**Cordless pool cleaning robot: product brief**

**What and why**
- A cordless, tracked robot with a front camera that cleans home pools.
- For owners who don't want a cable in the water or a weekly hour with a pole.
- We sell online. It travels by parcel and must arrive ready to use, with nothing loose. A worn part should be a small parcel to the owner, not a return.

**Cleaning**
- Scrubs and vacuums floor, walls and waterline in pools up to 3 m deep.
- Travels at least 8 m a minute.
- Pumps at least 12 m³/h at full power.
- Takes leaves and twigs, and holds back everything over 0.2 mm.
- Holds at least 3 litres of debris.

**Power**
- Rated 90 W, and runs 3.5 h on the floor per charge.
- Uses our present charger: 29.4 V, 3 A, two-pole plug with an M16 x 1 ring. Full in 4 h.

**Size and handling**
- At most 450 x 430 x 280 mm and 9.5 kg dry.
- Lifted out by one hand while full of water: 200 N.
- Turned over for rinsing, and set down with jolts of 2 g.
- Debris is emptied from above without tools. A full filter may be snatched out at 80 N.
- The scrubbing surfaces are changed at home without opening the robot.

**Environment and safety**
- Chlorinated or salted water, and full sun at the poolside.
- IP68 for everything electrical.
- A 12 mm test finger must not reach the pump's moving parts, with the filter in or out.

**Volume**
- 50,000 a year.

The designer's answer:

**What the pool asks for**

Three cases size the robot. On a wall it must press itself on and climb. On the floor it must last 3.5 h. At the pool's edge it hangs from one hand with some 12 litres of water inside, 200 N in all. Depth adds 0.3 bar on every seal.

The charger's 29.4 V means seven lithium-ion cells in series, 25.2 V nominal. With three in parallel, 21 cells of 3.6 V and 2.6 Ah hold 197 Wh, a mean of 56 W over 3.5 h. Two in parallel would leave 37 W, and the track motors alone can draw 25 W.

**One pump that cleans and presses**

The pump blows straight up out of the roof, so its reaction presses the tracks on whatever they stand on. A jet out of the tail would push the robot along but not hold it on a wall.

At 14 m³/h through the 60 mm duct, less its hub, thrust is ρQ²/A = 1000 x 0.0039² / 0.0027 = 5.6 N. Foam floats bring the weight in water down to an estimated 0.46 kg, or 4.5 N. The jet alone would need a friction of 0.8. Suction under the belly adds an estimated 5 N and brings that to about 0.4.

The pump motor gives 0.18 N m at 2,800 rpm, 53 W. Moving 14 m³/h against 0.05 bar takes 19 W, so the impeller must reach 37%.

**Filter ahead of the pump, emptied from the top**

Water enters a 25 mm belly slot whose lip is 9 mm above the floor, at about 0.9 m/s. It lifts a rubber flap, passes a basket with 180 micron mesh and a foam sleeve, and only then meets the impeller. A bag behind the pump would send twigs through the blades. A filter drawn out from below would make the owner turn over a robot full of water.

The whole hull is the suction room, which saves a duct round the basket. The price is that its joints must be tight, so housing and chassis lap by 3 mm. The inlet's collar reaches 10 mm into the basket. It is off centre, so a basket put in backwards stands on it and the lid won't shut.

**Drives that keep clear of the brushes**

The brushes fill the nose from 117 to 204 mm ahead of the middle. The front axle, at 136 mm, lies among them, so a motor on that axle has no room. Each 36 mm gearmotor sits behind the front wall instead, 67.5 mm from the axle, and an 18-tooth pinion drives 72 teeth on the front wheel.

- Torque: 0.5 N m x 4 = 2 N m, about 1.8 after losses. At the belt's 60 mm radius that is 30 N a track, against 4.5 N of weight in water.
- Speed: 100 rpm / 4 = 25 rpm. Thirty belt pitches of 12.6 mm a turn give 9.4 m/min.
- Teeth: 0.5 N m / 13.5 mm = 37 N, which is 10 N/mm² at the root of module 1.5 teeth 7.7 mm wide. At the driver's current limit, an estimated 1.25 N m, it is 26 N/mm². Acetal carries both and runs wet.

Separate brush motors would add two shaft seals. The same wheel has 63 inside teeth that turn a 20-tooth brush pinion, so the brushes run at 79 rpm. Their tips move at 0.36 m/s while the robot moves at 0.16 m/s, and so they scrub.

The TPU track is moulded 0.5% short and stretched on. A sliding axle with a spring would be one more thing for sand to jam. Stainless 316 stub axles of 12 mm carry the wheels.

**One dry box**

Battery, motors and main board share one box in glass-filled PBT, which is stiff and takes up little water. Only three shafts leave it, through lip seals; the pump's has two in a row. Twelve screws squeeze a 3 mm cord by 22%. At 3 m the cover's 82 mm span, 4 mm thick, sees about 0.66 x 0.03 x 82² / 4² = 8 N/mm² as a plain plate. A valve lets gas out at 0.3 bar.

Two plugs on the cover lead to the brow and the charging socket. One has 8 poles and the other 4, so they can't be swapped. The leads of camera, sensors and button are soldered to a small board in the brow and potted, which leaves no other plugs in the water. Motor and battery leads have loops long enough for the cover to stand beside the box while they are plugged in.

**Skin, grip and lid**

The outside is ASA for the sun; the chassis is PC-ABS. The finger pocket lies at the front, so the robot hangs tail down and empties through six flapped slots at the rear. If the housing pries about its rear screws, the front pair takes 200 x 273 / 170 = 321 N, 160 N on each 4.2 mm screw with 6.6 mm of full thread.

The lid swings 115 degrees, past upright, and stays open. Bars 8 mm apart stand between the basket's well and the impeller, and the outlet grille has gaps of about 10 mm.

**Shapes that suit 50,000 a year**

Nearly every plastic part is injection moulded, with slides where holes run across. Snap fingers widen toward their roots so that the mould halves can shut on each other at 3.5 degrees. The track is peeled off a mandrel that forms its cogs. Wheel bores are reamed. Mesh, rubber flaps and the foam sleeve are die cut; the battery's plates and strap are stamped.

**Assembly and service**

The pack is strapped into the box, the gearmotors are screwed in, and the cover closes it with pump and board attached. The box is leak-tested before it meets the chassis. Two pegs line its motors up with the chassis' bushes. Drive pinions, wheels and tracks follow, then the upper housing, built aside, comes down onto six towers and is screwed from below. The two plugs go in through the open lid.

The owner lifts the basket by its bail and peels worn brush rings off in place.

**Check against the brief**

- Size: met, 404 x 390 x 249 mm over brushes, wheel covers and port cap.
- Mass: met, 8.5 kg.
- Speed: met, 9.4 m/min.
- Flow of 12 m³/h: to be tested; 14 to 15 expected, less once grille and guard bars are closer and the pump is held to 90 W in all.
- Debris: met, about 3.5 litres under the closure.
- Leaves and twigs: to be tested.
- Holding back 0.2 mm: met by the mesh, missed at four places. The inlet's collar has 0.2 mm of play a side, up to 0.4 if the basket sits over. The closure's rim stands 0.3 mm off the basket's wall, in front of the windows for its barbs. The slot for the lid's catch leaves about 2 mm in front of the catch and opens into the suction room. The front bulkhead ends 0.5 mm below the housing's top plate, and the rib that laps this gap stops short of both ends. Grit can pass at each. Soft lips must seal the collar and the closure's rim, a foam strip the bulkhead and a closed pocket the catch's slot, though the basket may then lift harder.
- 90 W: missed slightly with all motors at rated load. 3.6 A x 25.2 V = 91 W before camera and lamps. The controller must hold the pump back to 90 W in all, at the price of a little flow.
- 3.5 h: to be tested. It relies on slowing the pump on the floor; at 90 W the pack lasts 2.2 h.
- Charger: met, the two-pole socket carries the M16 x 1 thread.
- Charging in 4 h: 7.8 Ah / 3 A = 2.6 h plus the taper; to be tested.
- Walls and waterline: to be tested. Lifting the nose at the foot of a wall needs an estimated friction of 0.56 with the pump slowed, so slimy tiles may defeat it; the nose then needs more foam. Two thirds of the weight in water rests on the rear axle.
- 3 m and IP68: to be tested on finished boxes, and on camera, sensors, lamps, switch and charging socket.
- 200 N lift: to be tested. The screws are no worry, as 160 N on 6.6 mm of thread is about 1.8 N/mm² of shear, under a tenth of what ASA bears; the grip has still to prove itself.
- 80 N on the basket: two 3 mm pins carry 40 N each at under 3 N/mm² of shear. The bail's grip bends at about 80 x 220 / 4 / 99 = 44 N/mm², over half the strength of glass-filled PP; bail and ears are to be tested.
- 2 g jolts upside down: missed with a full filter. Basket and 1 kg of leaves, about 1.4 kg, put 27.5 x 137 / 225 = 17 N on the lid's catch. With the lid's own weight that reaches the estimated 18 N at which it lets go, so the filter must be emptied first. A second catch, its slot closed off like the first one's, must bring the hold to 2 x 18 = 36 N, though the lid will then pull open harder. The battery's 22 N puts about 117 N/mm² in its strap; to be tested with the pad squeezed.
- Parcel: missed with this strap, the rest to be tested. From about 4 g upside down, the strap's flat crown may bend toward the pump motor 3.6 mm above it, so the carton must cushion that way too. Padding alone can't prevent it, as a 0.5 m drop takes 500 / 4 = 125 mm of travel at 4 g: the strap must be wider and only a little thicker, as the gearmotors lie 2 mm above its ends, and be worked out for the jolts that the carton lets through. At 197 Wh the pack is over the 100 Wh limit of the eased transport rules, so it ships as class 9 goods: it must pass the UN 38.3 tests and find a carrier.
- Test finger: met at 12 mm. A small child's finger could pass the grille. More bars must split its 10 mm gaps to under 5 mm, and the bars beside the filter's well, 8 mm apart with the blades 25 mm behind, must close up as far; flow is then to be measured again. The model that follows has none of the changes asked for in this list yet, and grille, guard bars, strap, catch, filter seals, the pump's limit and the battery's exchange hold up its release.
- Emptying without tools: met, the lid's catch lets go at about 18 N, 36 N once doubled, and the closure's tab at 11 N.
- Brushes changed at home: to be tested. The rings come off in place, but only with their slits facing forward, and turning a brush by hand also turns the track's gearmotor. The side covers are screwed from inside, though, so taking them off is a workshop job.
- Worn parts by parcel: brush rings and foam sleeve come off by hand; changing a track at home is to be tested. Missed for the battery, shut in the leak-tested box: it needs a sealed pack that the owner can swap, or the client must be asked whether it may be a return.
- Sun and pool water: ASA and 316 are chosen for them; ageing is to be tested.

design.py (build123d, millimetres) builds the pieces and their assembly, and ends with product, the parts list, where each made piece names the folder of its shop programs. Its other words: bodies: what moves as one, the first standing still; joins: how the copies of a body hold; joints: a tree, each at 0 in the pose drawn; stops: copies that meet at the end of a range; couples: gears, screws, belts and cables; cables: drawn only; order: each copy with the way it comes from, and how far; show: about six seconds of the product at work; bends: pressed aside as the other moves; limbs: a latch, tab or flap that bends as part of its piece; yearly: how many are made in a year; spec: the ratings, loads, sizes and flows of such a product; drives: what moves each axis; tools: tool points with their payload. Part 1 of 3:

FILE: design.py
"""Cordless tracked pool cleaner with a front camera. The front faces -x, the left side -y."""
import functools
import math

from build123d import *


SUB, AND = Mode.SUBTRACT, Mode.INTERSECT
UP, DOWN, FORE, AFT = (0, 0, 1), (0, 0, -1), (-1, 0, 0), (1, 0, 0)
SIDES = (-1, 1)  # left, right
FAR = 260  # beyond the product, for through cuts
seam, joint_gap, lap_h = 0.4, 0.1, 3  # between covers; in the lapped joint round the pump's suction room, where water would pass the filter by
bulkhead_gap = 0.5  # under the housing's top plate, so that the housing always seats on its six towers; a rib laps it

# ---- Skin
wall = 3
# Plans of the flanks: z, front x, its bow, front corner radius, half width in front and behind, rear x, rear corner radius
skirt_rows = [(56, -198.5, 1.5, 10, 150, 150, 184, 22), (73, -197.5, 2, 13, 149.7, 149.7, 182.5, 24), (90, -195.5, 3, 20, 149.4, 149.4, 181, 26),
              (107, -192.5, 4, 30, 149, 149, 179, 28), (124, -187.5, 4.5, 40, 148.3, 148, 175.5, 30)]
flank_rows = [(127, -184, 4.5, 41, 147.7, 147.3, 174, 31), (147, -174.5, 4.5, 44, 143.5, 142, 165, 36), (167, -166.5, 4.5, 45, 138.7, 136.5, 159.5, 37),
              (187, -161, 4.5, 44, 134, 131.5, 156, 36), (207, -156.5, 4.5, 43, 129.5, 127, 153, 35), (227, -153, 4.5, 42, 125, 122.5, 150, 35),
              (247, -149.5, 4.5, 41, 120.5, 118, 147, 35)]
# Sections of the roof: x, crown z, half width of the raised panel, its z, the step beside it, half width of the ledge, its z, the fall of the chamfer
roof_rows = [(-175, 209.5, 62, 207.5, 0.6, 72, 206, 0.2), (-130, 225, 93, 222.5, 0.6, 103, 221, 0.4), (-85, 233.5, 101, 230.5, 0.6, 113, 228.8, 0.6),
             (-40, 237.5, 101, 235, 2.5, 114, 231.5, 0.6), (5, 238, 97, 234.5, 5, 114, 228.5, 0.6), (50, 233, 92, 229.5, 7, 114, 221, 0.6),
             (95, 221, 86, 219, 8.5, 112, 209, 0.6), (140, 202, 76, 201, 8.5, 105, 191, 0.6), (185, 176, 62, 175.5, 8, 94, 165, 0.6)]
hump_top, hump_rise, hump_line = (-170, 220.5), 8, [(18, 1.5), (36, 4.8), (54, 8.5)]  # swelling over the camera: crest (x, z), its slope, and its fall at y
bevel_rows = [(0, -150, 223), (18, -150, 221.8), (36, -150, 218.9), (54, -149, 218.2), (72, -147.5, 218.2), (88, -145.5, 218), (100, -145, 215.9),
              (112, -143, 214.5)]  # upper edge of the bevel round the brow: y, x, z

# ---- Seams
plate_z, tray_y, tray_draft = 174, 120.3, 0.8  # the housing's top plate and its side walls
step_x, step_z = 143, 160  # where the lid's skirt lands
brow_x, lid_x, roof_y = -118, -43, 121
bulge_y, bulge_x, lid_gap, deck_gate = 50, -27, 1.2, (-70, roof_y + 0.2, 223.7)
brow_line = [(-109, plate_z), (brow_x, 212)]
ledge_line, ledge_r = [(-109, plate_z), (-98, 151), (190, 112.5)], 9
rim_front, rim_bend, rim_z, rim_rear_z = [(-189, 62), (-182, 92)], (-165, 111), 119, 106
rim_xs, gate_x = (-140, -60, -40), 179.4
arch_points = [(136, 80), (131, 94), (118, 104), (80, 110)]
arch_y, arch_top, arch_bead = 138.5, 112, (3.5, 0.8)
window_z, window_top, window_y, window_low_y, window_r = 131.5, 164.5, 112, 91, 14
grip_x, grip_y, grip_z = (-155, -131), 96, 186  # finger pocket behind the brow
sill_x, trim_x, trim_t, trim_boss_z = -167, -150, 4.2, 120.5
trim_screws = [(-171.5, y) for y in (-75, -45, -15, 15, 45, 75)]
recess_y, recess_lean, recess_taper, panel_wall = 131.5, 0.15, 0.02, 2.8
recess_top = [(-86, 208), (-45, 214), (25, 208), (85, 196), (128, 178), (158, 157), (182, 133)]
recess_foot = [(182, 129), (-69, 173)]
shoulder_r = 4
vent_slots = [(-67 + 11.5 * k, 197 - 3.2 * k) for k in range(3)]
panel_screws = [(-60, 160), (20, 150), (105, 140)]
corner_vent = [(-139, 182), (-127.5, 182), (-130, 206)]

# ---- Fittings on top
pump_x, grille_d, grille_z, grille_tilt, grille_ring, duct_top, duct_d = -76, 66, 235, 6, 76, 222, 60.4
grille_fingers, grille_finger, grille_key = (67.5, 247.5), (6.4, 1.2, 9.5), (2.2, 1.8)  # headings; width, thickness, length; width, depth
port_at, port_seat, cap_turn, blank_at = (-82, 92), 227.5, 150, (-98, 57)
cap_thread, cap_depth = 10, 15.5  # M16 x 1
port_flats = 10.4  # across the charging socket's M12 thread: they keep it from turning with the cap
tether_r, tether_eye, neck_r, neck_z = 22.5, 19.3, 11.8, (4.5, 6.7)
button_at, button_d, switch_z, button_travel = (-66, -95), 26, 217, 1.5
lead_slot = 3  # in the switch's hood
camera_z, camera_x, camera_d, pod_d = 202.5, -159.5, 28, 22
eye_y, eye_z, eye_x, eye_d, eye_bore, eye_back = 79.5, 209.5, -153.5, 17, 12, -145
depth_at, depth_size = (-41, 192), (12, 5)
lamp_x, lamp_ys, lamp_d = -140, [15.5 * k for k in range(-2, 3)], 2.6
strip_x, strip_top, strip_size = -132.5, 217, (25, 76, 9.5)
strip_ledge, strip_pad_x, touch_x, touch_size = -4, 5.4, -1, (4, 8, 9)
strip_pads = {"main": -27.5, "button": -15, "left eye": -5, "depth": 6, "camera": 18, "right eye": 30}
strip_leads = {"button": ("BUTTON", "GND"), "left eye": ("+3V3", "GND", "LEFT"), "right eye": ("+3V3", "GND", "RIGHT"), "depth": ("+3V3", "GND", "DEPTH"),
               "camera": ("+5V", "GND", "TX", "RX")}  # the cores of the leads that are soldered to the strip board and potted with it
brow_towers = [(-123, s * y, 207) for s in SIDES for y in (50, 98)]
deck_towers = [(x, s * y, z) for s in SIDES for x, y, z in ((-108, 70, 212), (-52, 76, 217))]
hinge_x, hinge_z, arm_y, arm_w, hinge_d, lug_t = -75, 222, 59, 17, 4, 3
arm_r, arm_t, arm_pad_z, arm_pad_t, arm_screws_x, lid_swing = 38.5, 4.4, 225, 4.2, (-22, -6), 115
catch_x, catch_z, catch_foot, catch_w, catch_screws = 148, 189, 1.6, (14, 56), [(142, -20), (142, 20)]
catch_slot, catch_lip, catch_barb = (146.3, 151.1), step_z - wall + 0.7, 1.3  # above its lip the slot opens out, as a lead-in

# ---- Running gear
axle_x, axle_z = 136, 64
track_y, track_w, belt_r, belt_t = 152, 35, 58.8, 2.8
cog_hs = (2.6, 3.5)  # inner and outer row; to jump the outer one the track must stretch 11 mm
belt_x = axle_x - 1.2  # the track is moulded short: the wheels stretch it by 0.5%, about 10 N
wheel_teeth, track_ribs, wheel_w, gear_w, web_t, guide = 30, 73, 34, 8, 3.5, (20, 23)
module, ring_teeth, inner_teeth, drive_teeth, brush_teeth, backlash = 1.5, 72, 63, 18, 20, 0.3
drive_angle, brush_angle = 37.5, 221.2  # the brushes' tabs bend 0.7 mm as they pass the floor
drive_reach, brush_reach = module * (ring_teeth + drive_teeth) / 2, module * (inner_teeth - brush_teeth) / 2
motor_x, motor_z = -axle_x + drive_reach * math.cos(math.radians(drive_angle)), axle_z + drive_reach * math.sin(math.radians(drive_angle))
brush_x, brush_z = -axle_x + brush_reach * math.cos(math.radians(brush_angle)), axle_z + brush_reach * math.sin(math.radians(brush_angle))
stub_y, stub_d, spigot_d, spigot_l, collar_d, collar_t, stub_l, stub_tap = 157, 12, 10, 16, 16, 2.7, 27.3, 11
bush_y, bush_d, bush_l, hub_d, hex_af, pinion_y = 150, 16, 9.6, 12, 10, 151.7
drive_hub_y, drive_socket = 115.5, 13
cover_r, cover_y, cover_rise, cover_turn = 52, 188.5, 6.5, 30
cover_finger, cover_bead = (9, 1.6), 24  # width and thickness of its snap fingers; height of their bead in the wheel
side_y, side_h, side_rise, post_y = 187.5, 54, 6.5, 160
side_screws, side_pegs = [(0, -22), (0, 22)], [(-58, 0), (58, 0)]
side_hole, peg_slot, peg_h = 5, 4.8, 4  # coarse holes for the side screws; one peg stands in a hole of the cover and the other in a slot
brush_r, sleeve_r, core_r, brush_y, ring_w, ring_count, fin_count, first_fin = 43.5, 26.5, 22, 5, 21.5, 6, 20, 20
core_flange, core_web, core_draft, pocket_r, brush_pin, brush_pin_seat = 2.5, 64, 0.7, (7.6, 19.4), (8, 50), 7.93
brush_keys, ring_slit, ring_tab, ring_window = (90, 180, 270), 1, (2, 12, 18.7), (5.2, 13)  # tab: thickness, width, radius of its barb

# ---- Chassis
belly_z, floor_t, wall_y, wall_draft, rim_y, rear_x = 15, 3.5, 139.5, 0.6, 149, 178
front_wall = [(-114.9, belly_z), (-115.9, 84), (-129, rim_z)]
tail = [(178, 52), (150, belly_z)]
tower_z, tower_at = 104, [(x, s * 129) for s in SIDES for x in (-40, 45, 130)]
inlet_x, inlet_y, throat_x, collar_top, collar_wall = (27, 52), 85, (14, 54), 34, 2.2
bulkhead_ribs, louvre_zs, louvre_y = [28 * k for k in range(-3, 4)], range(129, 169, 3), 104  # they show behind the handle
rollers, roller_z, roller_d, roller_w = [(6, 0), (72, -30), (72, 30)], 8.5, 11, 16
squeegee_x, squeegee_l = 90, 200
flap_t, bar_t, bar_pitch, spacer_d, spacer_h = 1.5, 2.2, 48, 5, 1.2
drain_x, drain_y, drain_screw_x, drain_screw_ys = 138, 62, 122, (-bar_pitch / 2, bar_pitch / 2)
drain_screws = [(drain_screw_x, s * drain_y + y, belly_z) for s in SIDES for y in drain_screw_ys]
support_zs = (32, 56)
# The floats leave it 0.46 kg in water, most of it on the rear axle, so that the tracks can lift the nose onto a wall; its buoyancy is centred higher than its mass
float_at, float_size = (-79.3, 58), (61, 32, 75)
top_float_at, top_float_size, float_peg = (-88, 78), (70, 72, 22), (4.4, 16)
deck_float_h, deck_float_grip, float_r = 42, 1.6, 3
deck_float_plan = [(-28, 44), (-88, 44), (-88, 124), (-146, 124), (-146, 106), (-115.5, 106), (-115.5, 90), (-130, 90), (-130, 58), (-115.5, 58)]  # its right half
lead_channel, channel_z = [(-80, -130), (-80, -50), (-93, -50), (-118, -25), (-122, -44), (-104, -59), (-100, -90), (-92, -112)], 179.5
nose_float_x, nose_float_front = -130.5, [(85, 110), (138.5, 103), (138.5, 169), (116.5, 169), (85, 119.5)]

# ---- Sealed box
box_x, box_y, box_wall, box_top, box_draft, flange_w = (-106, -24), 102, 4, 125, 0.6, 13
box_z, box_mid = belly_z + floor_t, sum(box_x) / 2
cord_d, groove_at, groove_w, groove_h = 3, 3.5, 3.8, 2.35
box_screws = [(x, y) for x in (box_x[0] - 9.3, box_x[1] + 9.3) for y in (-96, -48, 0, 48, 96)] + [(-55, s * (box_y + 9.3)) for s in SIDES]
box_feet = [(x, s * 90) for s in SIDES for x in (-96, -37)]
box_pegs, peg_d, peg_play = [(motor_x, s * 70) for s in SIDES], 6, 0.25  # they line the motors up with the chassis' bushes
motor_y, motor_pad_y, motor_pcd, shaft_d, shaft_flat, pilot_d, pilot_l = 101.6, 106, 28, 8, 7, 12, 4
seal_d, seal_w, seal_step, seal_lead = 16, 7, 4.1, 0.8  # seats for DIN 3760 seals 8 x 16 x 7, their shoulders that far from the motors' faces
ceiling_z, roof_t, cover_flange, pump_pcd, pump_shaft = 144, 4, 4, 38, 44
cover_ribs, cover_rib, guard_x, guard_ys = (-70, -40, 40, 70), (2.2, 6), (-29, -22), range(-70, 71, 10)
pump_screws = [(pump_x + pump_pcd / 2 * math.cos(a), pump_pcd / 2 * math.sin(a)) for a in (0, 2 * math.pi / 3, -2 * math.pi / 3)]
outlets, valve_at = [(-34, -90), (-34, 90)], (-41, 55)  # for the brow and the charging port, behind the deck's edge; the relief valve
outlet_z, outlet_tap, plug_z, plug_l, aerial_at = 164, 9, 174, 26, (-75, -89)
box_towers = [*outlets, valve_at]
board_z, board_t, board_size, notch = 135.5, 1.6, (76, 160), (59, 60)
board_screws = [(box_mid + x, s * 66) for s in SIDES for x in (-32, 32)]
sockets = {"battery": (18.5, 65.5), "charger": (5, 67.4), "brow": (-14, -66), "left track": (31, -40), "right track": (31, 40), "pump": (8, 38),
           "pump Halls": (30, 0)}  # from the board's middle
impeller_d, blade_h, blade_sweep = 58, 15, 90
cell_d, cell_l, cell_cap, cell_pitch, pack_x, holder_t, holder_lip, plate_t = 18.4, 65, 0.25, 19.5, -70, 11, (6.6, 1.2), 0.3
pack_size = (6 * cell_pitch + 21.4, 2 * cell_pitch + 21.4)
pack_z = box_z + box_wall + pack_size[1] / 2
strap_z, strap_foot_z, strap_y, strap_screw_y, strap_tip, strap_t, strap_w, strap_r = 84.2, 36, 78, 88, 95, 1.2, 18, 1.5

# ---- Filter
basket_x, basket_y, basket_z, basket_top, basket_wall, basket_draft, basket_rim = (-6, 130), 105, 24, 177, 2.4, 1.5, 10
mesh_rows, mesh_t, foam_t, foam_gap, frame_t, chimney_top = ((40, 97), (103, 160)), 0.3, 5, 3.3, 2, 48
flap_screw_x, flap_screw_ys, flap_root = 19, [bar_pitch * (k - 1.5) for k in range(4)], 25
flap_screws = [(flap_screw_x, y, chimney_top) for y in flap_screw_ys]
foam_r, foam_grip, chimney_grow, closure_t, well_x, well_size = 11, 0.3, 2.3, 2.5, 39, (34, 80, 16)
bail_y, bail_leg, bail_t, bail_grip, bail_pin, ear_t = 110.1, 3.4, 4.4, (42, 54), (3, 10), 2.8
bail_z = basket_top + closure_t + bail_t / 2

pilot = {2.9: 2.3, 3.5: 2.8, 4.2: 3.35}  # mouths of the holes for thread-forming screws
pin_draft = 0.55  # on cores, seats and ribs
shut_lean = 3.5  # where one half of a mould shuts on the other
root_r = 0.8  # at the roots of ribs and bosses; where two walls meet, the inside corner has half the wall


# ---- Features
def slope(degrees):
    return math.tan(math.radians(degrees))


def polar(r, degrees):
    return r * math.cos(math.radians(degrees)), r * math.sin(math.radians(degrees))


def posts(points, way, d, length, draft=0.0, mode=Mode.ADD):
    """Round bosses or holes, d across at each point, that narrow by the draft as they run along the way."""
    low = (Align.CENTER, Align.CENTER, Align.MIN)
    with Locations(*[Plane(p, z_dir=way) for p in points]):
        if draft:
            return Cone(d / 2, d / 2 - length * slope(draft), length, align=low, mode=mode)
        return Cylinder(d / 2, length, align=low, mode=mode)


def pilots(points, way, screw, depth):
    """Cored holes for thread-forming screws."""
    return posts(points, way, pilot[screw], depth, pin_draft, SUB)


def outline(points, plane=Plane.XY, rounds=()):
    """rounds: (number of a corner, its radius)"""
    face = Face(Wire.make_polygon(points))
    for k, r in rounds:
        face = face.fillet_2d(r, [face.vertices().sort_by_distance((*points[k], 0))[0]])
    return plane * face


def across(points, half=FAR, mode=Mode.ADD, rounds=()):
    """A side view (x, z) drawn through the width."""
    return extrude(outline(points, Plane.XZ, rounds), half, both=True, mode=mode)


def block(xs, ys, z0, z1, r=0.0, draft=1.0, grow=0.0, plane=Plane.XY, mode=Mode.ADD):
    """A drafted block with round corners: xs by ys, and grow more all round, at z0; narrower by the draft at z1."""
    ends = []
    for z, more in ((z0, grow), (z1, grow - abs(z1 - z0) * slope(draft))):
        size = xs[1] - xs[0] + 2 * more, ys[1] - ys[0] + 2 * more
        face = Face(Wire.make_rect(*size))
        ends.append(plane * Pos(sum(xs) / 2, sum(ys) / 2, z) * (face.fillet_2d(r + more, face.vertices()) if r else face))
    return loft(ends, ruled=True, mode=mode)


def about(centre, size):
    return centre - size / 2, centre + size / 2


def turned(points, mode=Mode.ADD, rounds=()):
    """A half section (r, z) revolved about z."""
    return revolve(outline(points, Plane.XZ, rounds), Axis.Z, mode=mode)


def sharp_corners(body, where=lambda at: True, outside=False):
    """The sharp inside corners of a body, or its outside ones, whose middles lie where the test says."""
    flanks_of = {}
    for face in body.faces():
        for edge in face.edges():
            if where(edge @ 0.5):
                flanks_of.setdefault(edge, []).append((face.normal_at(edge @ 0.5), edge % 0.5))
    turn = lambda first, second: first[0].cross(second[0]).dot(first[1])
    return [edge for edge, both in flanks_of.items() if len(both) == 2 and turn(*both) * (1 if outside else -1) > 0.5]


def level(*zs):
    return lambda at: any(abs(at.Z - z) < 0.01 for z in zs)


def near(places, r):
    """Within r of one of the places, seen from above."""
    return lambda at: any(math.dist((at.X, at.Y), place[:2]) < r for place in places)


def gear_outline(teeth, tip, root, thin):
    """Involute teeth of 20 degrees, the first on +x; tip and root in modules from the pitch circle."""
    r = module * teeth / 2
    base = r * math.cos(math.radians(20))
    involute = lambda radius: math.tan(math.acos(base / radius)) - math.acos(base / radius)
    half = lambda radius: math.degrees((math.pi * module / 2 - thin) / (2 * r) + involute(r) - involute(radius))
    radii = max(base, r - (root - 0.3) * module), r, r + tip * module
    pitch, edges = 360 / teeth, []
    for a in (k * pitch for k in range(teeth)):
        rise, fall = [polar(q, a - half(q)) for q in radii], [polar(q, a + half(q)) for q in radii[::-1]]
        gap = fall[-1], polar(r - root * module, a + pitch / 2), polar(radii[0], a + pitch - half(radii[0]))
        edges += [Edge.make_three_point_arc(*rise), Edge.make_line(rise[-1], fall[0]), Edge.make_three_point_arc(*fall), Edge.make_three_point_arc(*gap)]
    return Face(Wire(edges))


def shaft_socket(*levels):
    """A cored hole for a motor shaft with its flat toward +x; levels: z, and the play all round there."""
    ends = []
    for level, play in levels:
        r, flat = shaft_d / 2 + play, shaft_flat - shaft_d / 2 + play
        a, b = ((flat, s * math.sqrt(r * r - flat * flat), level) for s in SIDES)
        ends.append(Face(Wire([Edge.make_three_point_arc(a, (-r, 0, level), b), Edge.make_line(b, a)])))
    return loft(ends, ruled=True, mode=SUB)


def heading_plane(degrees):
    return Plane.XY.rotated((0, 0, degrees))


# ---- The skin, t below its surface
def flank_plan(row, t):
    z, front, bow, front_r, front_y, rear_y, rear, rear_r = row
    front, front_y, rear_y, rear = front + 1.05 * t, front_y - t, rear_y - t, rear - t
    with BuildSketch(Plane.XY.offset(z)) as plan:
        with BuildLine():
            ThreePointArc((front + 2 * bow, front_y), (front, 0), (front + 2 * bow, -front_y))
            Polyline((front + 2 * bow, -front_y), (rear, -rear_y), (rear, rear_y), (front + 2 * bow, front_y))
        make_face()
        fillet(plan.vertices().group_by(Axis.X)[0], front_r - t)
        fillet(plan.vertices().group_by(Axis.X)[-1], rear_r - t)
    return plan.sketch.face()


@functools.cache
def flanks(t):
    low, high = [flank_plan(row, t) for row in skirt_rows], [flank_plan(row, t) for row in flank_rows]
    with BuildPart() as body:
        loft(low)
        loft([low[-1], high[0]])  # the crease round the nose
        loft(high)
    return body.part


def roof_section(k, t):
    x, crown, panel_y, panel_z, step, ledge_y, ledge_z, fall = roof_rows[k]
    before, after = roof_rows[max(k - 1, 0)], roof_rows[min(k + 1, len(roof_rows) - 1)]
    drop, edge = t * math.hypot(1, (after[1] - before[1]) / (after[0] - before[0])), 160
    half = [(panel_y - 0.5 * t, panel_z - drop), (panel_y + 4 - 0.5 * t, panel_z - step - drop), (ledge_y - 0.3 * t, ledge_z - drop),
            (edge, ledge_z - drop - fall * (edge - ledge_y + 0.3 * t)), (edge, 40)]
    with BuildSketch(Plane.YZ.offset(x)) as section:
        with BuildLine():
            ThreePointArc((-half[0][0], half[0][1]), (0, crown - drop), half[0])
            Polyline(*half, *[(-y, z) for y, z in half[::-1]])
        make_face()
    return section.sketch.face()


@functools.cache
def roof(t):
    sections = [roof_section(k, t) for k in range(len(roof_rows))]
    with BuildPart() as body:
        loft(sections)
    return body.part


@functools.cache
def skin(t):
    return flanks(t) & roof(t)


def ledge_z(x):
    (x0, z0), (x1, z1) = ledge_line[1:]
    return z0 + (z1 - z0) * (x - x0) / (x1 - x0)


def tray_wall_y(z):
    return tray_y + (plate_z - z) * slope(tray_draft)


@functools.cache
def housing_form(t):
    """The flanks below the seams, with the tray that stands up behind the shoulder panels."""
    with BuildPart() as tray:
        block((-FAR, FAR), (-tray_y, tray_y), plate_z, 50, draft=-tray_draft, grow=-t)
        across([(brow_x, 40), (brow_x, plate_z - t), (step_x - t, plate_z - t), (step_x + 1 - t, step_z - t), (FAR, step_z - t), (FAR, 40)], mode=AND)
    with BuildPart() as form:
        across([(-FAR, 40), (-FAR, plate_z - t), *[(x - 0.6 * t, z - t) for x, z in ledge_line], (ledge_line[-1][0], 40)], rounds=[(3, ledge_r + t)])
        add(tray.part)
        block(grip_x, (-grip_y, grip_y), plate_z - 8, grip_z - t, r=8, draft=3, grow=-t)
        add(flanks(t), mode=AND)
    return form.part


def rim_edges(drop=0.0):
    """Side view of the joint between housing and chassis, from the front cheek to where it runs level to the tail."""
    (x0, z0), (x1, z1) = rim_front
    front, top = [(x0 + drop, z0 - drop), (x1 + drop, z1 - drop)], [(rim_xs[0], rim_z - drop), (rim_xs[1], rim_z - drop), (rim_xs[2], rim_rear_z - drop)]
    Line(*front)
    ThreePointArc(front[1], (rim_bend[0] + drop, rim_bend[1] - drop), top[0])
    Polyline(*top)
    return front[0], top[-1]


def arch(more=0.0):
    """The opening for the brushes, or that much more all round."""
    points = [(y + more * (z < 107), z + more * (y < 133)) for y, z in [(arch_y, 50), *arch_points]]
    with BuildPart() as opening:
        with BuildSketch(Plane.YZ.offset(-150)):
            with BuildLine():
                edge = Spline(*points, (0, arch_top + more), *[(-y, z) for y, z in points[::-1]])
                Line(edge @ 1, edge @ 0)
            make_face()
        extrude(amount=-110)
    return opening.part


@functools.cache
def below_joint(drop=0.0):
    with BuildPart() as room:
        with BuildSketch(Plane.XZ):
            with BuildLine():
                start, end = rim_edges(drop)
                Polyline(end, (FAR, end[1]), (FAR, 0), (-FAR, 0), (-FAR, start[1]), start)
            make_face()
        extrude(amount=FAR, both=True)
    return room.part


@functools.cache
def under_rim():
    """All that lies below the housing's lower edge and inside the brush arch."""
    return below_joint() + arch()


def handle_window(inset=0.0, top=window_top):
    """Front view of the handle's opening."""
    lean = (window_y - window_low_y) / (window_top - window_z)
    side = lambda z: window_low_y + (z - window_z) * lean - inset * math.hypot(1, lean)
    low = window_z + inset
    with BuildSketch(Plane.YZ) as view:
        Polygon((-side(low), low), (side(low), low), (side(top), top), (-side(top), top), align=None)
        fillet(view.vertices().group_by(Axis.Y)[0], window_r - inset)
    return view.sketch.face()


def handle_cut():
    with BuildPart() as cut:
        extrude(Pos(-150, 0, 0) * handle_window(), -60, taper=-0.7)
    return cut.part


def switch_bay():
    """The room under the switch, open to the left, by which its lead leaves above the top plate."""
    with BuildPart() as bay:
        block(about(button_at[0], 16.5), (plate_z, switch_z - 2.05), -button_at[1] - 8.25, 160, draft=-0.6, plane=Plane.XZ)
        fillet(sharp_corners(bay, lambda at: at.Z > plate_z + 1 and at.Y > -150, outside=True), 1.2)
    return bay.part


def make_upper_housing():
    with BuildPart() as sill:
        block((-190, sill_x), (-84, 84), window_z + 1, window_z - wall, draft=2)
        add(flanks(wall / 2), mode=AND)
    with BuildPart() as room:
        add(housing_form(wall))
        fillet(sharp_corners(room, lambda at: at.Z > tower_z, outside=True), wall / 2)
    with BuildPart() as housing:
        add(housing_form(0))
        fillet(sharp_corners(housing, level(step_z)), wall / 2)
        fillet(sharp_corners(housing, lambda at: abs(at.Y) > tray_y), root_r)  # the shoulder panels' rear corners leave room for no more
        add(arch(arch_bead[0]) & flanks(-arch_bead[1]))  # the bead along the arch
        add(room.part, mode=SUB)
        add(under_rim(), mode=SUB)
        add(sill.part)
        add(handle_cut(), mode=SUB)
        posts([(x, y, trim_boss_z) for x, y in trim_screws], UP, 6, 9, -1)
        pilots([(x, y, trim_boss_z) for x, y in trim_screws], UP, 2.9, 9)
        block((177, gate_x), (-7, 7), rim_rear_z, rim_rear_z + 2.8, draft=0)  # land for the mould's gate
        # Basket well with a fence round the basket's rim, and the catch's slot
        block(basket_x, (-basket_y, basket_y), plate_z - 1, plate_z + 4, r=12, grow=basket_rim + 2.7)
        block(basket_x, (-basket_y, basket_y), plate_z, plate_z + 5, r=12, draft=-1, grow=basket_rim + 0.6, mode=SUB)
        block(basket_x, (-basket_y, basket_y), plate_z - wall - 1, plate_z + 1, r=12, draft=-2, grow=foam_t + 1, mode=SUB)
        front, lip = catch_slot
        across([(front, catch_lip - 2), (lip, catch_lip - 2), (lip, catch_lip), (lip + 3.6, step_z + 1), (front, step_z + 1)], catch_w[0] / 2 + 0.6, SUB)
        # The rib that laps the chassis' bulkhead
        block(about(front_wall[2][0] + floor_t + 0.6, 1.8), (-tray_y - 6, tray_y + 6), plate_z - 1, plate_z - wall - lap_h, draft=0)
        # Pump duct with its bell mouth
        posts([(pump_x, 0, plate_z - 1)], UP, duct_d + 6.4, duct_top - plate_z + 1, 0.6)
        posts([(pump_x, 0, plate_z)], UP, duct_d + 0.2, duct_top - plate_z + 1, 0.6, mode=SUB)
        posts([(pump_x, 0, plate_z - wall)], UP, duct_d + 0.2 + 2 * wall, wall, 45, mode=SUB)
        block(about(pump_x - duct_d / 2, 10), about(0, grille_key[0] + 0.4), duct_top - grille_key[1] - 0.2, duct_top + 1, draft=-1, mode=SUB)
        # Hollow towers for brow and deck, the switch's hood and the hinge lugs
        with BuildPart():
            for x, y, z in brow_towers + deck_towers:
                posts([(x, y, z)], DOWN, 11, z - plate_z + 1, -1)
            block(about(button_at[0], 21), about(button_at[1], 21), switch_z, plate_z - 1, r=3, draft=-1)
            for y in (s * arm_y + k * (arm_w + lug_t + 0.6) / 2 for s in SIDES for k in SIDES):
                block(about(hinge_x, 11), about(y, lug_t), hinge_z + 5, plate_z - 1, draft=-pin_draft, grow=-0.05)
        fillet(sharp_corners(housing, lambda at: level(plate_z)(at) and at.X < lid_x + 5 and abs(at.Y) < tray_y - 5), 1)
        with BuildPart(mode=SUB):
            for x, y, z in brow_towers + deck_towers:
                posts([(x, y, z - 2.5)], DOWN, 6.8, z - plate_z + wall + lap_h, -1)
            posts(brow_towers + deck_towers, DOWN, 3.2, 3)
            posts([(x, y, plate_z + 1) for x, y in outlets], DOWN, 12, wall + 2)  # the two plugs stand through these
            add(switch_bay())
            posts([(*button_at, switch_z)], DOWN, 12.2, 3)
            block(about(button_at[0], lead_slot), (button_at[1] - 12, button_at[1]), switch_z - 3, switch_z + 1, draft=-1)  # the switch's lead slips in from the left
            for s in SIDES:
                posts([(hinge_x, s * 80, hinge_z)], (0, -s, 0), hinge_d + 0.1, 36)
        # Bosses for the chassis screws, holes for the shoulder panels
        with BuildPart():
            for x, y in tower_at:
                posts([(x, y, tower_z)], UP, 8.4, ledge_z(x) - tower_z - 1.4, -0.6)
        fillet(sharp_corners(housing, near(tower_at, 5)), root_r)
        with BuildPart(mode=SUB):
            for x, y in tower_at:
                posts([(x, y, tower_z)], UP, pilot[4.2], ledge_z(x) - tower_z - wall, pin_draft)
            for s in SIDES:
                posts([(x, s * 115, z) for x, z in panel_screws], (0, s, 0), 3.2, 8)
    return housing.part


def make_handle_trim():
    back = sill_x + 3
    with BuildPart() as liner:
        extrude(Pos(-144, 0, 0) * handle_window(0.2), -45, taper=0.6)
        extrude(Pos(-144, 0, 0) * handle_window(trim_t, window_top + 5), -46, taper=-0.6, mode=SUB)
        across([(back, 110), (back, window_z + trim_t + 1), (trim_x, window_top + 1), (-130, window_top + 1), (-130, 110)], mode=SUB)
        add(flanks(-1), mode=AND)
    with BuildPart() as trim:
        add(liner.part)
        # Web and screw flange that wrap round the sill
        block((-81, 81), (trim_boss_z - 2.5, window_z + 2), back, sill_x + 0.4, draft=0, plane=Plane.YZ)
        block((-81, 81), (trim_boss_z - 2.5, trim_boss_z), sill_x + 0.4, -176, draft=0.6, plane=Plane.YZ)
        fillet(sharp_corners(trim, lambda at: abs(at.X - sill_x) < 1), 1)
        posts([(x, y, trim_boss_z + 1) for x, y in trim_screws], DOWN, 3.2, 5, mode=SUB)
    return trim.part


@functools.cache
def brow_zone():
    with BuildPart() as zone:
        x, z = brow_line[1][0] - seam / 2, brow_line[1][1]
        across([(-FAR, plate_z + seam), (brow_line[0][0] - seam / 2, plate_z + seam), (x, z), (x - (FAR - z) * slope(pin_draft), FAR), (-FAR, FAR)])
    return zone.part


def hump(t):
    x, top = hump_top
    half = [(y, top - t - fall) for y, fall in hump_line]
    with BuildPart() as swelling:
        with BuildSketch(Plane.YZ.offset(x)):
            with BuildLine():
                crest = Spline(*[(-y, z) for y, z in half[::-1]], (0, top - t), *half)
                Polyline(crest @ 1, (half[-1][0], 200), (-half[-1][0], 200), crest @ 0)
            make_face()
        extrude(amount=60, dir=(1, 0, slope(hump_rise)))
    return swelling.part


def brow_bevel(t):
    rows = [(-y, x, z) for y, x, z in bevel_rows[:0:-1]] + bevel_rows
    with BuildPart() as waste:
        loft([Pos(x, y, z - t * math.sqrt(2)) * outline([(-14, -14), (12, 12), (-14, 12)], Plane.XZ) for y, x, z in rows])
    return waste.part


@functools.cache
def brow_form(t):
    with BuildPart() as form:
        add([roof(t), hump(t)])
        add(flanks(t), mode=AND)
        add(brow_bevel(t), mode=SUB)
    return form.part


def hanging_bosses(towers, form):
    """Screw bosses that hang from a roof piece down to the given points."""
    with BuildPart() as bosses:
        posts(towers, UP, 5.8, 30, -0.8)
        add(form, mode=AND)
    return bosses.part


def brow_front_holes():
    with BuildPart() as holes:
        posts([(-146, 0, camera_z)], FORE, pod_d - 0.15, 30, -0.6)
        posts([(eye_back + 1, s * eye_y, eye_z) for s in SIDES], FORE, eye_bore - 0.08, 30, -0.6)
        posts([(camera_x, 0, camera_z)], FORE, camera_d + 0.2, 10, -3)  # flat seats for the bezels
        posts([(eye_x, s * eye_y, eye_z) for s in SIDES], FORE, eye_d + 0.2, 10, -3)
        block(about(depth_at[0], depth_size[0]), about(depth_at[1], depth_size[1]), -150, -175, r=1, draft=-0.6, plane=Plane.YZ)
    return holes.part


def corner_vent_cut(s):
    opening = outline(corner_vent, Plane.XZ.offset(-s * 108))
    with BuildPart() as cut:
        extrude(offset(opening, 1.8, mode=Mode.PRIVATE), 45, dir=(0, s, 0))  # its sunken frame
        add(flanks(0.6), mode=SUB)
        extrude(opening, 45, dir=(0, s, 0), taper=-0.6)
    return cut.part


def make_brow():
    with BuildPart() as pads:  # behind the two round windows
        for s in SIDES:
            posts([(-160, s * eye_y, eye_z)], AFT, eye_d, eye_back + 160)
            block((-160, eye_back), about(s * eye_y, eye_d), eye_z, eye_z + 12, draft=-1)
        add(brow_form(wall / 2), mode=AND)
    with BuildPart() as brow:
        add(brow_form(0))
        posts([(camera_x, 0, camera_z)], AFT, camera_d, 6, -2)
        posts([(eye_x, s * eye_y, eye_z) for s in SIDES], AFT, eye_d - 0.6, 7, -1)
        add(brow_form(wall), mode=SUB)
        add(brow_zone(), mode=AND)
        add(pads.part)
        add(hanging_bosses(brow_towers, brow_form(wall / 2)))
        pilots(brow_towers, UP, 2.9, 13)
        add([brow_front_holes(), *[corner_vent_cut(s) for s in SIDES]], mode=SUB)
        posts([(lamp_x, y, strip_top - 2) for y in lamp_ys], UP, lamp_d + 0.2, 12, mode=SUB)
    return brow.part


def deck_plan(back=0.0, side=roof_y + 0.2, front=brow_x + seam / 2):
    with BuildSketch(Plane.XY.offset(brow_line[1][1] - 6)) as plan:
        with BuildLine():
            x, y = lid_x + back, bulge_y + back / 2
            ThreePointArc((x, -y), (bulge_x + back, 0), (x, y))
            Polyline((x, y), (x, side), (front, side), (front, -side), (x, -side), (x, -y))
        make_face()
    return plan.sketch


@functools.cache
def deck_zone():
    with BuildPart() as zone:
        extrude(deck_plan(), 100, dir=UP, taper=pin_draft)
    return zone.part


def tether(r, z):
    """A point on the way of the port cap's cord."""
    x, y = polar(r, cap_turn)
    return port_at[0] + x, port_at[1] + y, port_seat + z


def make_deck():
    collar_z = duct_top + 2.5
    with BuildPart() as collars:
        posts([(pump_x, 0, collar_z)], UP, grille_d + 4.6, 15, -1)
        posts([(*port_at, port_seat - wall)], UP, 40, 12, -1)
        add(skin(wall / 2), mode=AND)
    with BuildPart() as blank:  # the seam round the grille, and the blanking disc beside the port
        posts([(pump_x, 0, duct_top)], UP, grille_ring + 1, 20, -1)
        posts([(pump_x, 0, duct_top)], UP, grille_ring - 1, 20, 1, SUB)
        posts([(*blank_at, duct_top)], UP, 26, 20, -2)
        add(roof(0.5), mode=SUB)
    with BuildPart() as port_hole:  # with two flats for the socket's
        posts([(*port_at, port_seat - 4)], UP, 12.3, 5)
        block(about(port_at[0], 14), about(port_at[1], port_flats + 0.2), port_seat - 4, port_seat + 1, draft=0, mode=AND)
    with BuildPart() as deck:
        add(skin(0))
        add(skin(wall), mode=SUB)
        add(deck_zone(), mode=AND)
        add(collars.part)
        block(about(deck_gate[0], 6), (roof_y - 0.5, deck_gate[1]), *about(deck_gate[2], 2), draft=0)  # land for the mould's gate
        add(blank.part, mode=SUB)
        add(hanging_bosses(deck_towers, skin(wall / 2)))
        pilots(deck_towers, UP, 2.9, 14)
        with BuildPart(mode=SUB):
            posts([(pump_x, 0, collar_z - 1)], UP, grille_d + 0.4, 20, -0.6)
            posts([(*port_at, port_seat)], UP, 35.6, 12, -2)
            add(port_hole.part)
            posts([tether(tether_r, -8)], UP, 2, 12)
            posts([(*button_at, duct_top)], UP, button_d + 0.6, 20, -0.6)
    return deck.part


@functools.cache
def lid_zone():
    with BuildPart() as zone:
        block((lid_x - 5, FAR), (-roof_y, roof_y), step_z, FAR, draft=pin_draft, grow=0.4)
        extrude(deck_plan(lid_gap - 0.3, 150, -150), 60, dir=UP, taper=-pin_draft, mode=SUB)
    return zone.part


def make_lid():
    arm_bosses = [(x, s * arm_y, arm_pad_z) for s in SIDES for x in arm_screws_x]
    catch_bosses = [(x, y, catch_z) for x, y in catch_screws]
    with BuildPart() as ribs:
        for s in SIDES:
            block((arm_screws_x[1] + 2, basket_mid - 14), about(s * arm_y, 1.4), arm_pad_z + 1, FAR, draft=-0.6)
            block(about(basket_mid, 20), about(s * arm_y, 1.2), basket_top + 3, FAR, draft=-0.6)  # holds the basket down
        for x, z in ((92, 213), (112, 205)):
            block(about(x, 1.4), (-72, 72), z, z + 16, draft=-0.6)
        add(skin(wall / 2), mode=AND)
    with BuildPart() as lid:
        add(skin(0))
        block((150, 168), (-30, 30), step_z, step_z + 3, r=5, draft=3)  # finger lip
        add(skin(wall), mode=SUB)
        add(lid_zone(), mode=AND)
        fillet(sharp_corners(lid, lambda at: abs(at.Y) < 91 and at.Z > catch_z), wall / 2)  # under the raised panel
        add(ribs.part)
        add(hanging_bosses(arm_bosses + catch_bosses, skin(wall / 2)))
        fillet(sharp_corners(lid, lambda at: at.X < catch_x and abs(at.Y) < 75 and not level(arm_pad_z + 1)(at)), 0.7)
        pilots(arm_bosses, UP, 2.9, 9.4)
        pilots(catch_bosses, UP, 2.9, 8.5)
    return lid.part


def make_deck_float():
    """It is pushed onto the duct and fills the room round the front towers; the main lead and the switch's lie in its channel."""
    plan = deck_float_plan + [(x, -y) for x, y in deck_float_plan[::-1]]
    with BuildPart() as foam:
        extrude(outline(plan, Plane.XY.offset(plate_z), [(k, float_r) for k in range(len(plan))]), deck_float_h, dir=UP, taper=1)
        add(skin(wall + 1), mode=AND)
        posts([(pump_x, 0, plate_z)], UP, duct_d + 6.4 - deck_float_grip, deck_float_h, 0.6, SUB)
        posts([(pump_x, 0, plate_z)], UP, duct_d + 9, 3, 45, SUB)  # a lead-in, and room for the duct's root
        posts([(x, y, plate_z) for x, y, _ in deck_towers if x < pump_x], UP, 14.6, deck_float_h, -1, SUB)
        extrude(outline(lead_channel, Plane.XY.offset(channel_z)), deck_float_h, dir=UP, taper=-1, mode=SUB)
    return foam.part


@functools.cache
def make_right_nose_float():
    """It fills the housing's corner beside the handle's opening, ahead of the bulkhead."""
    corners = [(k, float_r) for k in range(len(nose_float_front))]
    with BuildPart() as foam:
        extrude(outline(nose_float_front[::-1], Plane.YZ.offset(nose_float_x), corners), 65, dir=FORE, taper=1)
        add(flanks(wall), mode=AND)
    return foam.part


def make_left_nose_float():
    right = make_right_nose_float()
    with BuildPart() as foam:
        mirror(right, Plane.XZ)
    return foam.part


def recess(t):
    """The scoop in the left shoulder panel: a leaning floor with broad bevels in front and below."""
    def rim(out, top, front, foot):
        at = lambda x, z: (x, -(recess_y - t + out - recess_lean * (z - 170) - recess_taper * (x + 70)), z)
        (x0, z0), (x1, z1), (x2, z2) = recess_top[0], *recess_foot
        crest = [at(x0 - front - 0.5 * top, z0 + top), *[at(x, z + top) for x, z in recess_top[1:]]]
        corners = [crest[-1], at(x1, z1 - foot), at(x2 - front + 0.5 * foot, z2 - foot), crest[0]]
        return Face(Wire([Edge.make_spline(crest), *[Edge.make_line(a, b) for a, b in zip(corners, corners[1:])]]))
    with BuildPart() as scoop:
        loft([rim(0, t, 0.5 * t, 0.5 * t), rim(20, t + 3, 0.5 * t + 25, 0.5 * t + 17)], ruled=True)
    return scoop.part


@functools.cache
def panel_form(t):
    return skin(t) - recess(t)


@functools.cache
def panel_zone():
    side = [(brow_x + seam / 2, FAR), (brow_x + seam / 2, brow_line[1][1]), *[(x + seam / 2, z + seam / 2) for x, z in ledge_line],
            (ledge_line[-1][0] + seam / 2, FAR)]
    with BuildPart() as zone:
        extrude(outline(side, Plane.XZ.offset(roof_y + 0.6), [(3, ledge_r)]), 40, dir=(0, -1, 0), taper=pin_draft)
    return zone.part


def vent_cuts():
    with BuildPart() as cuts:
        with BuildSketch(Plane.XZ.offset(roof_y + 1)):
            with Locations(*vent_slots):
                SlotOverall(22, 2.5, rotation=113)
        extrude(amount=14, taper=-0.6)
    return cuts.part


@functools.cache
def make_left_shoulder_panel():
    feet = [(x, -tray_wall_y(z) - 0.05, z) for x, z in panel_screws]
    with BuildPart() as bosses:
        posts(feet, (0, -1, 0), 5.8, 25, -0.8)
        add(panel_form(panel_wall / 2), mode=AND)
    with BuildPart() as panel:
        add(panel_form(0) & panel_zone())
        fillet([e for e in panel.edges() if all(form.shell().distance_to(e @ 0.5) < 0.01 for form in (roof(0), flanks(0)))], shoulder_r)
        add(panel_form(panel_wall), mode=SUB)
        add(bosses.part)
        pilots(feet, (0, -1, 0), 2.9, 10)
        add(vent_cuts(), mode=SUB)
    return panel.part


def make_right_shoulder_panel():
    left = make_left_shoulder_panel()
    with BuildPart() as panel:
        mirror(left, Plane.XZ)
    return panel.part


# ---- Fittings on top, each standing on z = 0 unless it follows the skin
def grille_finger_lanes():
    with BuildPart() as lanes:
        with BuildSketch():
            with PolarLocations(grille_d / 2, len(grille_fingers), grille_fingers[0]):
                Rectangle(6, grille_finger[0])
        extrude(amount=grille_finger[2] + 1, taper=-shut_lean)
    return lanes.part


def grille_reliefs():
    """What frees the snap fingers from the ring."""
    r, (w, _, length) = grille_d / 2, grille_finger
    with BuildPart() as reliefs:
        for heading in grille_fingers:
            block((r - 4, r + 2), about(0, w + 5), 0, length, draft=shut_lean, plane=heading_plane(heading))
    return reliefs.part


def make_grille():
    r, top, (_, t, length) = grille_d / 2, grille_z - duct_top, grille_finger
    with BuildPart() as fingers:  # their barbs lie under the deck's collar, and a hooked screwdriver draws them out at 30 N
        turned([(r - t + 0.1, 0), (r - 0.2, 0), (r + 0.75, 1.5), (r + 0.75, 2), (r + 0.15, 2.5), (r + 0.02, 2.5), (r - 0.12, length + 0.5), (r - t - 0.15, length + 0.5)])
        add(grille_finger_lanes(), mode=AND)
    with BuildPart() as grille:
        turned([(r - 2.8, 0), (r + 0.05, 0), (r - 0.35, top + 5), (r - 2.35, top + 5)])
        for radius in (6.5, 19):
            turned([(radius - 1.15, 0), (radius + 1.15, 0), (radius + 0.7, top + 5), (radius - 0.7, top + 5)])
        for k in range(8):
            block((6.5, r - 1.5), (-1.05, 1.05), 0, top + 5, draft=0.7, plane=heading_plane(45 * k))
        fillet(sharp_corners(grille), 1)
        add(grille_reliefs(), mode=SUB)
        add(fingers.part)
        block((0.3 - r, 2.5 - r), about(0, grille_key[0]), 0, -grille_key[1])  # key into the duct's rim
        split(bisect_by=Plane((0, 0, top - 0.6), z_dir=(-slope(grille_tilt), 0, 1)), keep=Keep.BOTTOM)
    return grille.part


def make_power_button():
    r = button_d / 2
    with BuildPart() as button:
        with BuildSketch(Plane.XZ):
            with BuildLine():
                ThreePointArc((0, 11.5), (r / 2, 11.2), (r - 1, 10.2))
                Polyline((r - 1, 10.2), (r - 0.1, 9.2), (r, 3.5), (r + 1.3, 3.5), (r + 1.3, 2), (r - 1.6, 2), (r - 1.8, 8.4),  # its flange is caught under the deck
                         (5.5, 9.2), (5.4, 0), (3.8, 0), (3.52, 0.6), (3.45, 6.6), (3.45, 9.3), (0, 9.3), (0, 11.5))
            make_face()
        revolve(axis=Axis.Z)
        fillet(sharp_corners(button, level(8.4, 9.2)), 1)
        fillet(sharp_corners(button, level(9.3)), 0.5)
        turned([(7.4, 11.5), (7.9, 10.5), (8.3, 10.5), (8.8, 11.5)], SUB)  # the ring round its middle
    return button.part


def make_port_cap():
    with BuildPart() as cap:
        turned([(8, 0), (10.4, 0), (10.5, 2), (14.6, 2), (14.7, 0), (17, 0), (16.9, 3.4), (15.8, neck_z[0]), (neck_r, neck_z[0]), (11.5, 15.5), (10, 17), (5.5, 17),
                (5, 18), (0, 18), (0, cap_depth), (7.35, cap_depth), (7.45, cap_thread), (8, cap_thread)])
        for k in range(12):  # grip ribs, which also keep the tether's ring on
            block((11, 13), (-1.2, 1.2), neck_z[1], 15, draft=1.5, plane=heading_plane(30 * k))
    return cap.part


def make_tether_ring():
    """Loose on the cap's neck, so that the cord stays put while the cap turns."""
    with BuildPart() as ring:
        with BuildSketch():
            Circle(neck_r + 2.6)
            with Locations((tether_eye - 2.5, 0)):
                RectangleRounded(10.4, 6, 2)
            Circle(neck_r + 0.25, mode=SUB)
            with Locations((tether_eye, 0)):
                Circle(1, mode=SUB)
        extrude(amount=1.8)
    return ring.part


def make_camera_pod():
    r = pod_d / 2
    with BuildPart() as pod:
        turned([(8.1, 2.5), (8.4, 4), (10, 4), (camera_d / 2 - 1.6, 3.2), (camera_d / 2 - 0.5, 1.5), (camera_d / 2 - 0.4, 0), (r, 0),
                (r - 0.2, -13.5), (8.7, -13.5), (8.5, -0.5), (5.5, -0.5), (5.5, 1), (8.1, 1)])
    return pod.part


def make_sensor_window():
    with BuildPart() as window:
        turned([(0, 3), (eye_d / 2 - 0.8, 3), (eye_d / 2, 2.2), (eye_d / 2, 0), (eye_bore / 2, 0), (eye_bore / 2 - 0.1, -8), (4.6, -8), (4.5, 1), (0, 1)])
    return window.part


def make_light_strip():
    """A clear tray for the strip board, with five light pipes up through the brow and a turret that lifts the touch pad to it. Its top is z = 0."""
    length, width, depth = strip_size
    here, pad = Pos(-strip_x, 0, -strip_top), (about(touch_x, touch_size[0]), about(0, touch_size[1]))
    with BuildPart() as pipes:
        posts([(lamp_x - strip_x, y, -1) for y in lamp_ys], UP, lamp_d, 12, 0.6)
        add(here * brow_form(-0.4), mode=AND)
    with BuildPart() as turret:
        block(*pad, -1, 10, grow=1.7)
        add(here * brow_form(wall), mode=AND)
    with BuildPart() as strip:
        block(about(0, length), about(0, width), -depth, 0, r=2)
        block(about(0, length), about(0, width), -depth, -1.4, r=2, grow=-1.3, mode=SUB)
        fillet(sharp_corners(strip), 0.55)
        for s in SIDES:  # ledges that the board lies under
            block((-10, -1), about(s * (width / 2 - 2.2), 2.4), -1, strip_ledge, draft=0)
        add([pipes.part, turret.part])
        fillet(sharp_corners(strip, level(0)), 0.6)
        block(*pad, -2, strip_ledge + touch_size[2] - 1, grow=0.4, mode=SUB)
        fillet(sharp_corners(strip, lambda at: at.Z > 0), 0.5)
    return strip.part


def make_strip_board():
    with BuildPart() as board:
        with BuildSketch():
            RectangleRounded(strip_size[0] - 3.2, strip_size[1] - 3.2, 1)
        extrude(amount=1)
    return board.part


def gooseneck(z, inset):
    """Side view of a hinge arm about its pin: x is aft and y up."""
    pad, half, spoke, end = arm_pad_z - hinge_z - inset, arm_t / 2 - inset, 15.8 - lid_swing, arm_screws_x[1] - hinge_x + 6 - inset
    eye, outer, inner = 5 - inset, arm_r + half, arm_r - half
    on = lambda r, side: polar(r, spoke + side * math.degrees(math.asin(half / r)))
    sole = pad - arm_pad_t + 2 * inset
    heel = (math.sqrt(outer ** 2 - sole ** 2), sole)
    with BuildSketch(Plane.XY.offset(z)) as side:
        with BuildLine():
            ThreePointArc(on(eye, 1), (0, eye), on(eye, -1))
            Line(on(eye, -1), on(outer, -1))
            ThreePointArc(on(outer, -1), polar(outer, spoke / 2), heel)
            Polyline(heel, (end, heel[1]), (end, pad), (math.sqrt(inner ** 2 - pad ** 2), pad))
            ThreePointArc((math.sqrt(inner ** 2 - pad ** 2), pad), polar(inner, spoke / 2), on(inner, 1))
            Line(on(inner, 1), on(eye, 1))
        make_face()
    return side.sketch.face()


def make_hinge_arm():
    """It swings clear of the deck's edge, and its spoke stops under the deck."""
    with BuildPart() as arm:
        loft([gooseneck(0.4 - arm_w / 2, 0.1), gooseneck(0, 0), gooseneck(arm_w / 2 - 0.4, 0.1)], ruled=True)
        for way in (UP, DOWN):
            posts([(0, 0, 0)], way, 8, arm_w / 2)  # only the hub bears on the lugs, which thicken below it
            posts([(0, 0, 0)], way, hinge_d + 0.15, arm_w / 2, -pin_draft, SUB)
        posts([(x - hinge_x, arm_pad_z - hinge_z + 1, 0) for x in arm_screws_x], (0, -1, 0), 3.1, arm_pad_t + 2, mode=SUB)
    return arm.part


hinge_grip, hinge_groove, hinge_l, hinge_head = arm_w + 2 * lug_t + 1.1, 3.2, arm_w + 2 * lug_t + 3.5, (3.5, 1.5)

def make_hinge_pin():
    r, g, (head_r, head_h) = hinge_d / 2 - 0.02, hinge_groove / 2, hinge_head
    with BuildPart() as pin:
        turned([(0, -head_h), (head_r, -head_h), (head_r, 0), (r, 0), (r, hinge_grip), (g, hinge_grip), (g, hinge_grip + 0.7), (r, hinge_grip + 0.7),
                (r, hinge_l - 0.4), (r - 0.4, hinge_l), (0, hinge_l)])
    return pin.part


def catch_side():
    """The leaf leans aft a little, for draft. Its pointed tip swings in 2 mm short of the lead-in's end, and its barb holds 18 N under the step."""
    low, lean, crest = step_z - wall - catch_z, 0.35, catch_slot[1] + catch_barb - catch_x
    return [(0, -1), (lean, low - 6.5), (lean + 0.5, low - 6.5), (crest, low - 1), (crest, low - 0.6), (lean + 1.55, low + 0.57), (1.6, -1)]


def catch_front():
    (tip, root), neck = (w / 2 for w in catch_w), step_z + 2 - catch_z
    half = [(root, 0), (root, -catch_foot), (tip, neck), (tip - 13 * slope(shut_lean), neck - 13)]
    return outline(half + [(-y, z) for y, z in half[::-1]], Plane.YZ)


def make_lid_catch():
    """A tapered leaf whose barb clicks under the housing's step. Origin: the leaf's front face at the top of its foot."""
    root = catch_w[1] / 2
    with BuildPart() as catch:
        across(catch_side(), root)
        extrude(catch_front(), 8, both=True, mode=AND)
        block((catch_screws[0][0] - catch_x - 5, 1.6), (-root, root), -catch_foot, 0, draft=0)
        posts([(x - catch_x, y, 1) for x, y in catch_screws], DOWN, 3.1, catch_foot + 2, mode=SUB)
    return catch.part


# ---- Chassis
def side_wall_y(z):
    """The inside of the chassis' side walls."""
    return wall_y + (z - box_z) * slope(wall_draft)


def cheek_y(z):
    """The inside of the cheeks beside the brushes."""
    return wall_y + (rim_z - z) * slope(wall_draft)


def hull_side(t):
    (x0, z0), (x1, z1), (x2, z2) = front_wall
    (x3, z3), (x4, z4) = tail
    return [(x0 + t, z0 + t), (x1 + t, z1 + 0.2 * t), (x2 + t, z2 + 0.2 * t), (x2 + t, FAR), (FAR, FAR), (FAR, z3 + 0.3 * t), (x3 - t, z3 + 0.3 * t),
            (x4 - 0.5 * t, z4 + t)]


@functools.cache
def hull(t):
    with BuildPart() as form:
        y = side_wall_y(0) + floor_t
        block((-FAR, rear_x - 1.2), (-y, y), 0, 180, r=21, draft=-wall_draft, grow=-t)
        across(hull_side(t), mode=AND)
    return form.part


def cheek_outline(y, inset):
    """Side view of the left wall, with the round cheek that carries the brush."""
    with BuildSketch(Plane.XZ.offset(y)) as view:
        with BuildLine():
            start, end = rim_edges(joint_gap + inset)
            nose, foot, rear = (-197 + inset, start[1]), (-155, belly_z + inset), tail[1][0] - inset
            Polyline(end, (rear, end[1]), (rear, foot[1]), foot)
            ThreePointArc(foot, (-185.5 + 0.7 * inset, 29.5 + 0.7 * inset), nose)
            Line(nose, start)
        make_face()
    return view.sketch.face()


def roller_pin_holes(s):
    """The holes for the belly rollers' pins that are cored from that side."""
    with BuildPart() as holes:
        posts([(x, y + s * 14, roller_z) for x, y in rollers if (y > 0) == (s > 0)], (0, -s, 0), 2.97, 28)
    return holes.part


def seats(s):
    """The reamed seats in one wall: mouth, diameter and depth."""
    for_stubs = [((x, s * stub_y, axle_z), spigot_d, 20) for x in (-axle_x, axle_x)]
    for_bushes = [((x, s * bush_y, z), bush_d, 13) for x, z in ((motor_x, motor_z), (brush_x, brush_z))]
    return for_stubs + for_bushes


def side_screw_holes(s):
    with BuildPart() as holes:
        posts([(x, s * 137, axle_z + z) for x, z in side_screws], (0, s, 0), side_hole, post_y - 136, -pin_draft)
    return holes.part
